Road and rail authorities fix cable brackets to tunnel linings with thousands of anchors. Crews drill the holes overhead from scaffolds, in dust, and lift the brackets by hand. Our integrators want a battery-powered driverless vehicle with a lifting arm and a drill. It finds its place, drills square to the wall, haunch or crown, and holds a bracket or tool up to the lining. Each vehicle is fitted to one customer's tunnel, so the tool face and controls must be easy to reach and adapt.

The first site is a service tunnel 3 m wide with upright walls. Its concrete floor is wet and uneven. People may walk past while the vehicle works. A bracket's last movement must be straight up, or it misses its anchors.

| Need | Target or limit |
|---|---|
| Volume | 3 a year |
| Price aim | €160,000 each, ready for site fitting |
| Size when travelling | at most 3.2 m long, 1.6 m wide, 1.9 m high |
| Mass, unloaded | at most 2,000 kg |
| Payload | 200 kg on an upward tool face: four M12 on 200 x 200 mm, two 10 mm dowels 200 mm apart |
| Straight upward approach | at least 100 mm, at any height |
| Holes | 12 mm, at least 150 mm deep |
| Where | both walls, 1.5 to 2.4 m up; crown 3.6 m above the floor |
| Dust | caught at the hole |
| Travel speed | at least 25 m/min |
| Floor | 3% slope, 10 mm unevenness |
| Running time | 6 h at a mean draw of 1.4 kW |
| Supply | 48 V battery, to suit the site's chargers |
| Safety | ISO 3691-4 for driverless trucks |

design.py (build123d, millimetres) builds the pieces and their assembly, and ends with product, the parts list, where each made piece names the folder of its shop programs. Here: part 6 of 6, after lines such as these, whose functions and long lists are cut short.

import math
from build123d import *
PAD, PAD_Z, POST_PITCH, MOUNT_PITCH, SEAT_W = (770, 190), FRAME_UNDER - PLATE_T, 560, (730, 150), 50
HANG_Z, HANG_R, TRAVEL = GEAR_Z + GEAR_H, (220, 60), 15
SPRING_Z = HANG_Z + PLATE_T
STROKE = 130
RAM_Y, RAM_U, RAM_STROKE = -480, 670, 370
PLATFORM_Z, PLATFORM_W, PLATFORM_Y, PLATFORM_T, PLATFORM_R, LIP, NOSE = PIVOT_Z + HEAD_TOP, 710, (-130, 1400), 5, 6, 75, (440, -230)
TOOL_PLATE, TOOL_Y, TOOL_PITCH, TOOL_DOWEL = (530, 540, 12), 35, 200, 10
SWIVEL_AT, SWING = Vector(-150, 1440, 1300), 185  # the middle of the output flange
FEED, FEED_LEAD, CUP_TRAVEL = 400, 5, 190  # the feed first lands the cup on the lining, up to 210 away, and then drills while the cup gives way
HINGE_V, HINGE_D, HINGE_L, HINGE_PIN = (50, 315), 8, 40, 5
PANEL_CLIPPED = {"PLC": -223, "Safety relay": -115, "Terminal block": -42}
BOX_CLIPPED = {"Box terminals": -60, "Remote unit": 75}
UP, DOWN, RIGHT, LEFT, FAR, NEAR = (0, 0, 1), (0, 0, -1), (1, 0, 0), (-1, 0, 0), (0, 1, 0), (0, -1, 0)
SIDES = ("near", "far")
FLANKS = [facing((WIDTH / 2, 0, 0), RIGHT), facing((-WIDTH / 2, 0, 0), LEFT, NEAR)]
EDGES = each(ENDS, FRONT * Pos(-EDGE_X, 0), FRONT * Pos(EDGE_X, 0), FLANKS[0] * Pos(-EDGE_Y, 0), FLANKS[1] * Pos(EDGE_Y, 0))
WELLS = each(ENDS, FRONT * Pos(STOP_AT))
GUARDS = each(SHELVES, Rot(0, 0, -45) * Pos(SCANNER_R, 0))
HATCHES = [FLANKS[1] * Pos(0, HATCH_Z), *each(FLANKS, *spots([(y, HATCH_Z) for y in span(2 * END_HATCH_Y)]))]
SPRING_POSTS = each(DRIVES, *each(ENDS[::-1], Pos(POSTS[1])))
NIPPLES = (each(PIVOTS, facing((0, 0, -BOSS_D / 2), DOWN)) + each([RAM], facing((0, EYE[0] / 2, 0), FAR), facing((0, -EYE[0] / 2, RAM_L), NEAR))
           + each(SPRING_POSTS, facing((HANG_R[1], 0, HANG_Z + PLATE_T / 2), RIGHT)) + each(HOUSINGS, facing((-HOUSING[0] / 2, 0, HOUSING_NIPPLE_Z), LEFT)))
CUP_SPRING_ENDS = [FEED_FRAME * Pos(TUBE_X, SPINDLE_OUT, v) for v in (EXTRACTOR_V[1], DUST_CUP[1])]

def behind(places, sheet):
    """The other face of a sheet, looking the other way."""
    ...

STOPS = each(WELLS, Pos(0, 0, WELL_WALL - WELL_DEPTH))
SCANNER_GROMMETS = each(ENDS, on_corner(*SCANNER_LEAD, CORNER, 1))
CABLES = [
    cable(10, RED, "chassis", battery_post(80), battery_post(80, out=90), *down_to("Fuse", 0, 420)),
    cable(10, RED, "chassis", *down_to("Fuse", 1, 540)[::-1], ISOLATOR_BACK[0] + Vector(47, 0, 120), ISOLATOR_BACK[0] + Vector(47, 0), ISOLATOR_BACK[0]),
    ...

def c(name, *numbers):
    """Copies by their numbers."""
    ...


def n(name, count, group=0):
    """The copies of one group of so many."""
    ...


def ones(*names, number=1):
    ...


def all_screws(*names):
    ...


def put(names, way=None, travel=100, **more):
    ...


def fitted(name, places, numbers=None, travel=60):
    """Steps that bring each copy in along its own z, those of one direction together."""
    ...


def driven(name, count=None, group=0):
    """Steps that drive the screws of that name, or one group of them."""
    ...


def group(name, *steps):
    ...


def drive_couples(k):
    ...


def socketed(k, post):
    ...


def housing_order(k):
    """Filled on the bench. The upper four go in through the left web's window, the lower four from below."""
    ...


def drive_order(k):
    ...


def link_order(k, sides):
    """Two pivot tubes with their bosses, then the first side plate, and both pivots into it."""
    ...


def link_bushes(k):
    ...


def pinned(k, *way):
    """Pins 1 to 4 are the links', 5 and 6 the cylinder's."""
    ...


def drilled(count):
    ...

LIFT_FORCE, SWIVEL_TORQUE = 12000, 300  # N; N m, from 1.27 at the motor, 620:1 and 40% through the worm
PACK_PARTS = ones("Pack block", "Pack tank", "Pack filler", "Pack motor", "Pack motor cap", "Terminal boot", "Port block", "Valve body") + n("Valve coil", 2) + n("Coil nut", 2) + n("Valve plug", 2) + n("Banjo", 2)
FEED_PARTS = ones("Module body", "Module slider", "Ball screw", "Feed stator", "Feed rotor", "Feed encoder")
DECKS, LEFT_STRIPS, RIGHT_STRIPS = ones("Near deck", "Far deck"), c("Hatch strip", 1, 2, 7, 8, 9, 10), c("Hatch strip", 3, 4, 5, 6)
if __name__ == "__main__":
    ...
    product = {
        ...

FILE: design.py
        "stops": [
            *[{"joint": f"{SIDES[k]} suspension", "at": at, "between": between} for k in (0, 1) for at, between in (
                (TRAVEL, [f"Guide bush-{4 * k + 1}", f"Post socket-{2 * k + 1}"]), (-TRAVEL, [f"Guide bush-{4 * k + 2}", f"Post cap-{2 * k + 1}"]))],
            *[{"joint": joint, "at": at, "between": ones(*pieces)} for joint, travel, pieces in (
                ("lift", STROKE, ("Jack rod", "Jack barrel")), ("ram", RAM_STROKE, ("Ram rod", "Ram barrel")), ("drill feed", FEED, ("Module slider", "Module body")),
                ("dust cup", CUP_TRAVEL, ("Dust cup", "Extractor"))) for at in (0, travel)],
        ],
        "couples": [*drive_couples(0), *drive_couples(1),
                    {"follows": "feed screw", "drive": "drill feed", "ratio": -360 / FEED_LEAD, "between": ones("Ball screw", "Module slider"), "unit": True}],
        "springs": [{"copy": f"Spring-{k + 1}", "from": [f"{SIDES[k // 2]} suspension", list(at.position + Vector(0, 0, SPRING_Z))], "to": ["chassis", list(at.position + Vector(0, 0, PAD_Z))]}
                    for k, at in enumerate(SPRING_POSTS)]
        + [{"copy": "Cup spring-1", "from": ["drill slide", list(CUP_SPRING_ENDS[0].position)], "to": ["dust cup", list(CUP_SPRING_ENDS[1].position)]}],
        "rolls": {"along": list(FAR), "wheels": [[f"{SIDES[k]} wheel", f"Tyre-{k + 1}"] for k in (0, 1)] + [[f"caster wheel {k}", f"Caster wheel-{k}"] for k in range(1, 5)]},
        "drives": [
            *[{"joint": f"{SIDES[k]} wheel", "by": ones("Traction stator", "Traction rotor", number=k + 1), "rated": 180, "peak": 360, "speed": 225, "brake": True} for k in (0, 1)],
            *[{"joint": f"{SIDES[k]} steering", "by": ones("Steering stator", "Steering rotor", number=k + 1), "rated": 200, "peak": 400, "speed": 45} for k in (0, 1)],
            # The cylinders' peak is what their relief valves allow. They have no brake: the counterbalance and load-holding valves lock their oil
            {"joint": "lift", "by": ones("Jack barrel", "Jack rod"), "rated": LIFT_FORCE, "peak": 14000, "speed": 20, "brake": True},
            {"joint": "ram", "by": ones("Ram barrel", "Ram rod"), "rated": 21000, "peak": 25000, "speed": 20, "brake": True},
            {"joint": "drill swivel", "by": ones("Swivel case", "Swivel output"), "rated": SWIVEL_TORQUE, "peak": 500, "speed": 29, "brake": True},
            {"joint": "drill feed", "by": ones("Feed stator", "Feed rotor"), "rated": 600, "peak": 1800, "speed": 100, "brake": True},
            {"joint": "spindle", "by": ones("Spindle case", "Spindle rotor"), "rated": 8, "peak": 16, "speed": 5400},
        ],
        "tools": [{"on": "Tool plate-1", "at": [0, TOOL_Y, PLATFORM_Z + PLATFORM_T + TOOL_PLATE[2]], "payload_kg": 200}],
        "carries": [{"on": ["Tool plate-1"], "newtons": 2000}],
        "cables": CABLES,
        # The chassis is welded and painted before anything is screwed to it, and it stands on trestles while the parts go in from below.
        "order": [
            put("Side beam-1"), put(n("Cross beam", 5), RIGHT), put("Side beam-2", RIGHT), put(n("Caster leg", 4) + n("Drive seat", 4) + n("Hanger", 4) + n("Lifting pad", 4) + ["Lift top plate-1"], DOWN, 200),
            put(n("Caster pad", 4) + n("Lift web", 2) + ["Cabinet roof-1"], DOWN, 200), put(n("Trunk trough", 2), DOWN, 400), put(ones("Lift low plate", "Cabinet wall"), DOWN, 350),
            put("Bay floor-1", DOWN), put(n("Sill", 2), DOWN), put(n("Bearer", 3), DOWN),
            put(n("Battery hook", 2) + n("Battery guide", 2), UP), put("Near deck-1", UP), put("Far deck-1", UP), put(n("Junction plate", 2), DOWN, 200),
            group("right skirt", put("Right skirt-1"), put(RIGHT_STRIPS + ["Cabinet frame-1"], LEFT, 30)), group("left skirt", put("Left skirt-1"), put(LEFT_STRIPS, RIGHT, 30)),
            put("@left skirt", LEFT), put("@right skirt", RIGHT), put("End skirt-1", NEAR, 250), put("End skirt-2", FAR, 250),
            put(n("Rest post", 2), UP), put("Rest beam-1", UP), put("Rest tab-1", FAR), put("Prop socket-1", UP, 200), put(n("Rest pad", 2), UP), put("Deck grommet-1", UP, 15),
            put("Near entry plate-1", FAR, 20), put("Far entry plate-1", NEAR, 20), put(ones("Dock block") + n("Dock strip", 2), RIGHT, 40), *driven("Dock screw"),
            *fitted("Upright edge", EDGES), *driven("Edge screw"), put("Low edge-1", NEAR, 1300), put("Low edge-2", FAR, 1300), *driven("Low edge screw"), *fitted("Light strip", FLANKS),
            *fitted("Stop well", WELLS), *driven("Well screw"), *fitted("Stop button", STOPS), *fitted("Contact block", behind(STOPS, 0), travel=20), *fitted("Skirt grommet", SCANNER_GROMMETS, travel=15),
            *[step for k, way in ((1, NEAR), (2, FAR)) for step in (
                group(f"shelf {k}", put(f"Scanner shelf-{k}"), put(f"Shelf strap-{k}", DOWN), put(f"Shelf rib-{k}", DOWN), put(f"Scanner guard-{k}", UP),
                      put(ones("Scanner base", "Scanner hood", number=k), tuple(Plane(GUARDS[k - 1]).x_dir), 70), *driven("Scanner screw", 2, k - 1), *driven("Ear screw", 2, k - 1)), put(f"@shelf {k}", way, 250))], *driven("Shelf screw"),
            put(ones("Isolator knob", "Buzzer", "Reset button", "Pendant socket"), LEFT, 60), put(["Isolator-1"] + c("Panel nut", 1, 7, 8), RIGHT, 60),
            put(ones("Charging socket", "Aerial"), UP, 60), put(c("Panel nut", 2, 3), DOWN, 60),
            *[put(f"Junction box-{k}", path=[[0, 0, -40], [0, y, 0], [0, 0, -540]]) for k, y in ((1, 40), (2, -40))], *driven("Unit screw", 2, 2), *driven("Unit screw", 2, 3),
            *[step for k in range(1, 9) for step in housing_order(k)], put(ones("Jack barrel", "Jack rod"), UP, 300), *driven("Jack screw"), put("Switch-7", UP, 70), put("Switch nut-7", DOWN, 30),
            *drive_order(0), *drive_order(1),
            *[put(ones("Caster plate", "Caster fork", "Caster wheel", number=k), DOWN, 260) for k in range(1, 5)], *driven("Caster screw"),
            put(n("Battery rail", 2), LEFT, 1000), *driven("Battery rail screw"), put("Battery-1", LEFT, 1050), *driven("Battery screw"), put("Dock contactor-1", path=[[0, 0, 10], [-450, 0, 0]]), *driven("Unit screw", 2, 7),
            group("base pack", put(ones("Base pack block", "Base pack valve", "Base pack tank", "Base pack motor")), put("Pressure sensor-1", FAR, 200)), put("@base pack", LEFT, 350), *driven("Base pack screw"),
            put(ones("Fuse", "Charge fuse"), LEFT, 150), *driven("Unit screw", 4),
            group("panel", put("Panel-1"), put(n("Servo drive", 4) + n("Contactor", 2) + ones("Computer", "Bus block", "Precharge unit", "Control fuse", "Converter", "DIN rail") + n("Board spacer", 4), RIGHT, 30),
                  *driven("Panel unit screw"), *driven("DIN screw", 2), put("Valve board-1", RIGHT, 30), *driven("Board screw", 4), put(ones(*PANEL_CLIPPED), RIGHT, 30)),
            put("@panel", path=[[0, 0, 27], [350, 0, 0]]), put(all_screws("Panel screw"), path=[[0, 0, 40], [200, 0, 0]]), put("Lid gasket-1", RIGHT, 30), put("Cabinet lid-1", RIGHT, 30), *driven("Lid screw"),
            *[socketed(4 + k, f"Lift post-{k}") for k in range(1, 5)],
            group("column", put("Column foot-1"), put(n("Ram lug", 2) + ["Column back-1"], UP), put(n("Column side", 2), UP, 900), *[put(f"@post {k}", UP, 1400) for k in range(5, 9)],
                  *driven("Post screw", 16, 1), put(c("Gland", 3, 4), UP, 30)),
            put("@column", UP, 520), *driven("Foot screw"), put("Hatch-1", LEFT, 30), *fitted("End hatch", HATCHES[1:], travel=30), *driven("Hatch screw"), put(PACK_PARTS, NEAR), *driven("Pack screw"),
            group("lower link", *link_order(0, "Lower link side"), put(n("Link tie", 2), RIGHT), put("Lower link side-2", RIGHT, 40), put("Prop seat-1", DOWN, 40), *link_bushes(0)),
            put("@lower link", UP, 750), *pinned(1),
            group("ram", put(ones("Ram barrel", "Ram rod") + n("Eye bush", 2)), *fitted("Grease nipple", NIPPLES, (5, 6), 15), put("Pressure sensor-2", LEFT, 20)),
            put("@ram", UP, 900), *pinned(5, [80, 0, 0], [0, 0, 850]),
            group("upper link", *link_order(1, "Upper link side"), put(ones("Link beam", "Link diaphragm") + c("Link tie", 3), RIGHT), put("Upper link side-2", RIGHT, 40), put(n("Beam lug", 2), DOWN, 200),
                  put("Link cover-1", UP), *link_bushes(1), put(n("Link grommet", 2), NEAR, 20), put("Tilt sensor-1", DOWN, 200), *driven("Unit screw", 2, 4)),
            put("@upper link", UP, 450), *pinned(3), *pinned(6, [80, 0, 0], [0, 0, -170], [300, 0, 0]),
            group("carriage", put("Carriage-1"), put(ones("Extractor", "Dust cup", "Dust lip", "Cup spring"), FAR, 40), *driven("Extractor screw"), put("Spindle clamp-1", FAR, 150), *driven("Carriage screw")),
            group("head", put("Head back-1"), put(n("Head side", 2), NEAR), put(n("Swivel cheek", 2), FAR), put("Swivel plate-1", FAR), put("Platform-1", UP), put(n("Platform rib", 8), DOWN), put("Tool plate-1", UP),
                  put(n("Head grommet", 2), NEAR, 30), put("Lip edge-1", FAR, 30), *driven("Lip edge screw"), put(ones("Head box", "Fan relay"), FAR, 300), *driven("Unit screw", 2, 5), *driven("Unit screw", 2, 6),
                  put(ones("Swivel case", "Swivel output"), FAR, 200), *driven("Swivel screw"), put("Drill plate-1", FAR), *driven("Drill plate screw"),
                  put("Camera-1", NEAR), *driven("Camera screw"), put(FEED_PARTS, FAR), *driven("Module screw"), put("@carriage", FAR, 150), *driven("Slider screw"),
                  put(ones("Spindle case", "Spindle rotor"), path=[[0, 0, 110], [0, 200, 0]]), *driven("Clamp screw"), put("Drill bit-1", DOWN, 300), put("Drill guard-1", FAR, 250), *driven("Guard screw")),
            put("@head", FAR, 1500), *pinned(2), *pinned(4),
            put(ones("Holding valve", "Hose coupling", "Safety prop") + n("Spacer", 2), NEAR), *driven("Valve screw"), put(n("Knob", 2) + ["Tie rail-1"], NEAR, 50), *driven("Rail screw"),
            group("box", put("Box shell-1"), put("Box top-1", UP), put("Box bottom-1", DOWN), put(n("Box lip", 2), NEAR, 30), put(n("Hinge pin", 2), LEFT, 20),
                  put(n("Gland", 2), DOWN, 30), put("Box grommet-1", NEAR, 30), put(n("Gland nut", 2), UP, 30)),
            group("box plate", put("Box plate-1"), put(c("DIN rail", 2) + n("Board spacer", 4, 1), NEAR, 30), *driven("DIN screw", 2, 1),
                  put("Valve board-2", NEAR, 30), *driven("Board screw", 4, 1), put(ones(*BOX_CLIPPED), NEAR, 30)),
            put("@box", NEAR, 200), put(c("Spacer", 3, 4, 5, 6), NEAR, 200), put("@box plate", NEAR, 200), *driven("Box screw"), put("Enabling button-1", LEFT, 60), put("Panel nut-9", RIGHT, 50),
            group("door", put("Box door-1"), put("Door frame-1", FAR, 20), put(n("Hinge socket", 2), LEFT, 20), put("Door gasket-1", FAR, 20),
                  put(ones("Pilot lamp", "Selector", "Toggle") + n("Label", 4), NEAR, 50), *[put(ones("Lock case", "Lock insert", number=k), NEAR, 30) for k in (1, 2)],
                  put(c("Panel nut", 4, 5, 6) + c("Contact block", 3) + c("Switch nut", 8), FAR, 50), put(n("Lock cam", 2), FAR, 20), *driven("Cam screw")),
            put("@door", path=[[0, 0, HINGE_L / 2], [-22, 0, 0], [0, -100, 0]]),
            put(ones("Mat", "Carton"), UP), put("Charger-1", UP),
        ],
        "show": [
            {"move": {"roll": 700}, "seconds": 0.8},
            {"move": {"near steering": 90, "far steering": 90, "ram": 0.5 * RAM_STROKE, "drill swivel": 90}, "seconds": 1},
            *drilled(1),
            {"move": {"near steering": 0, "far steering": 0, "ram": 0.9 * RAM_STROKE, "lift": STROKE, "drill swivel": -180}, "seconds": 1.3},
            *drilled(2),
            {"move": {"ram": 0, "lift": 0, "drill swivel": 0}, "seconds": 1},
        ],
        "spec": {"grams": 1550000, "volts": 48, "watts": 1400, "run_hours": 6,
                 "work": [{"drive": "drill swivel", "by": "motor", "out": "drill swivel", "travel": 2 * SWING, "rated": 1000 * SWIVEL_TORQUE},
                          {"drive": "lift", "by": "fluid", "out": "lift", "travel": STROKE, "newtons": 2000, "rated": LIFT_FORCE}]},
    }
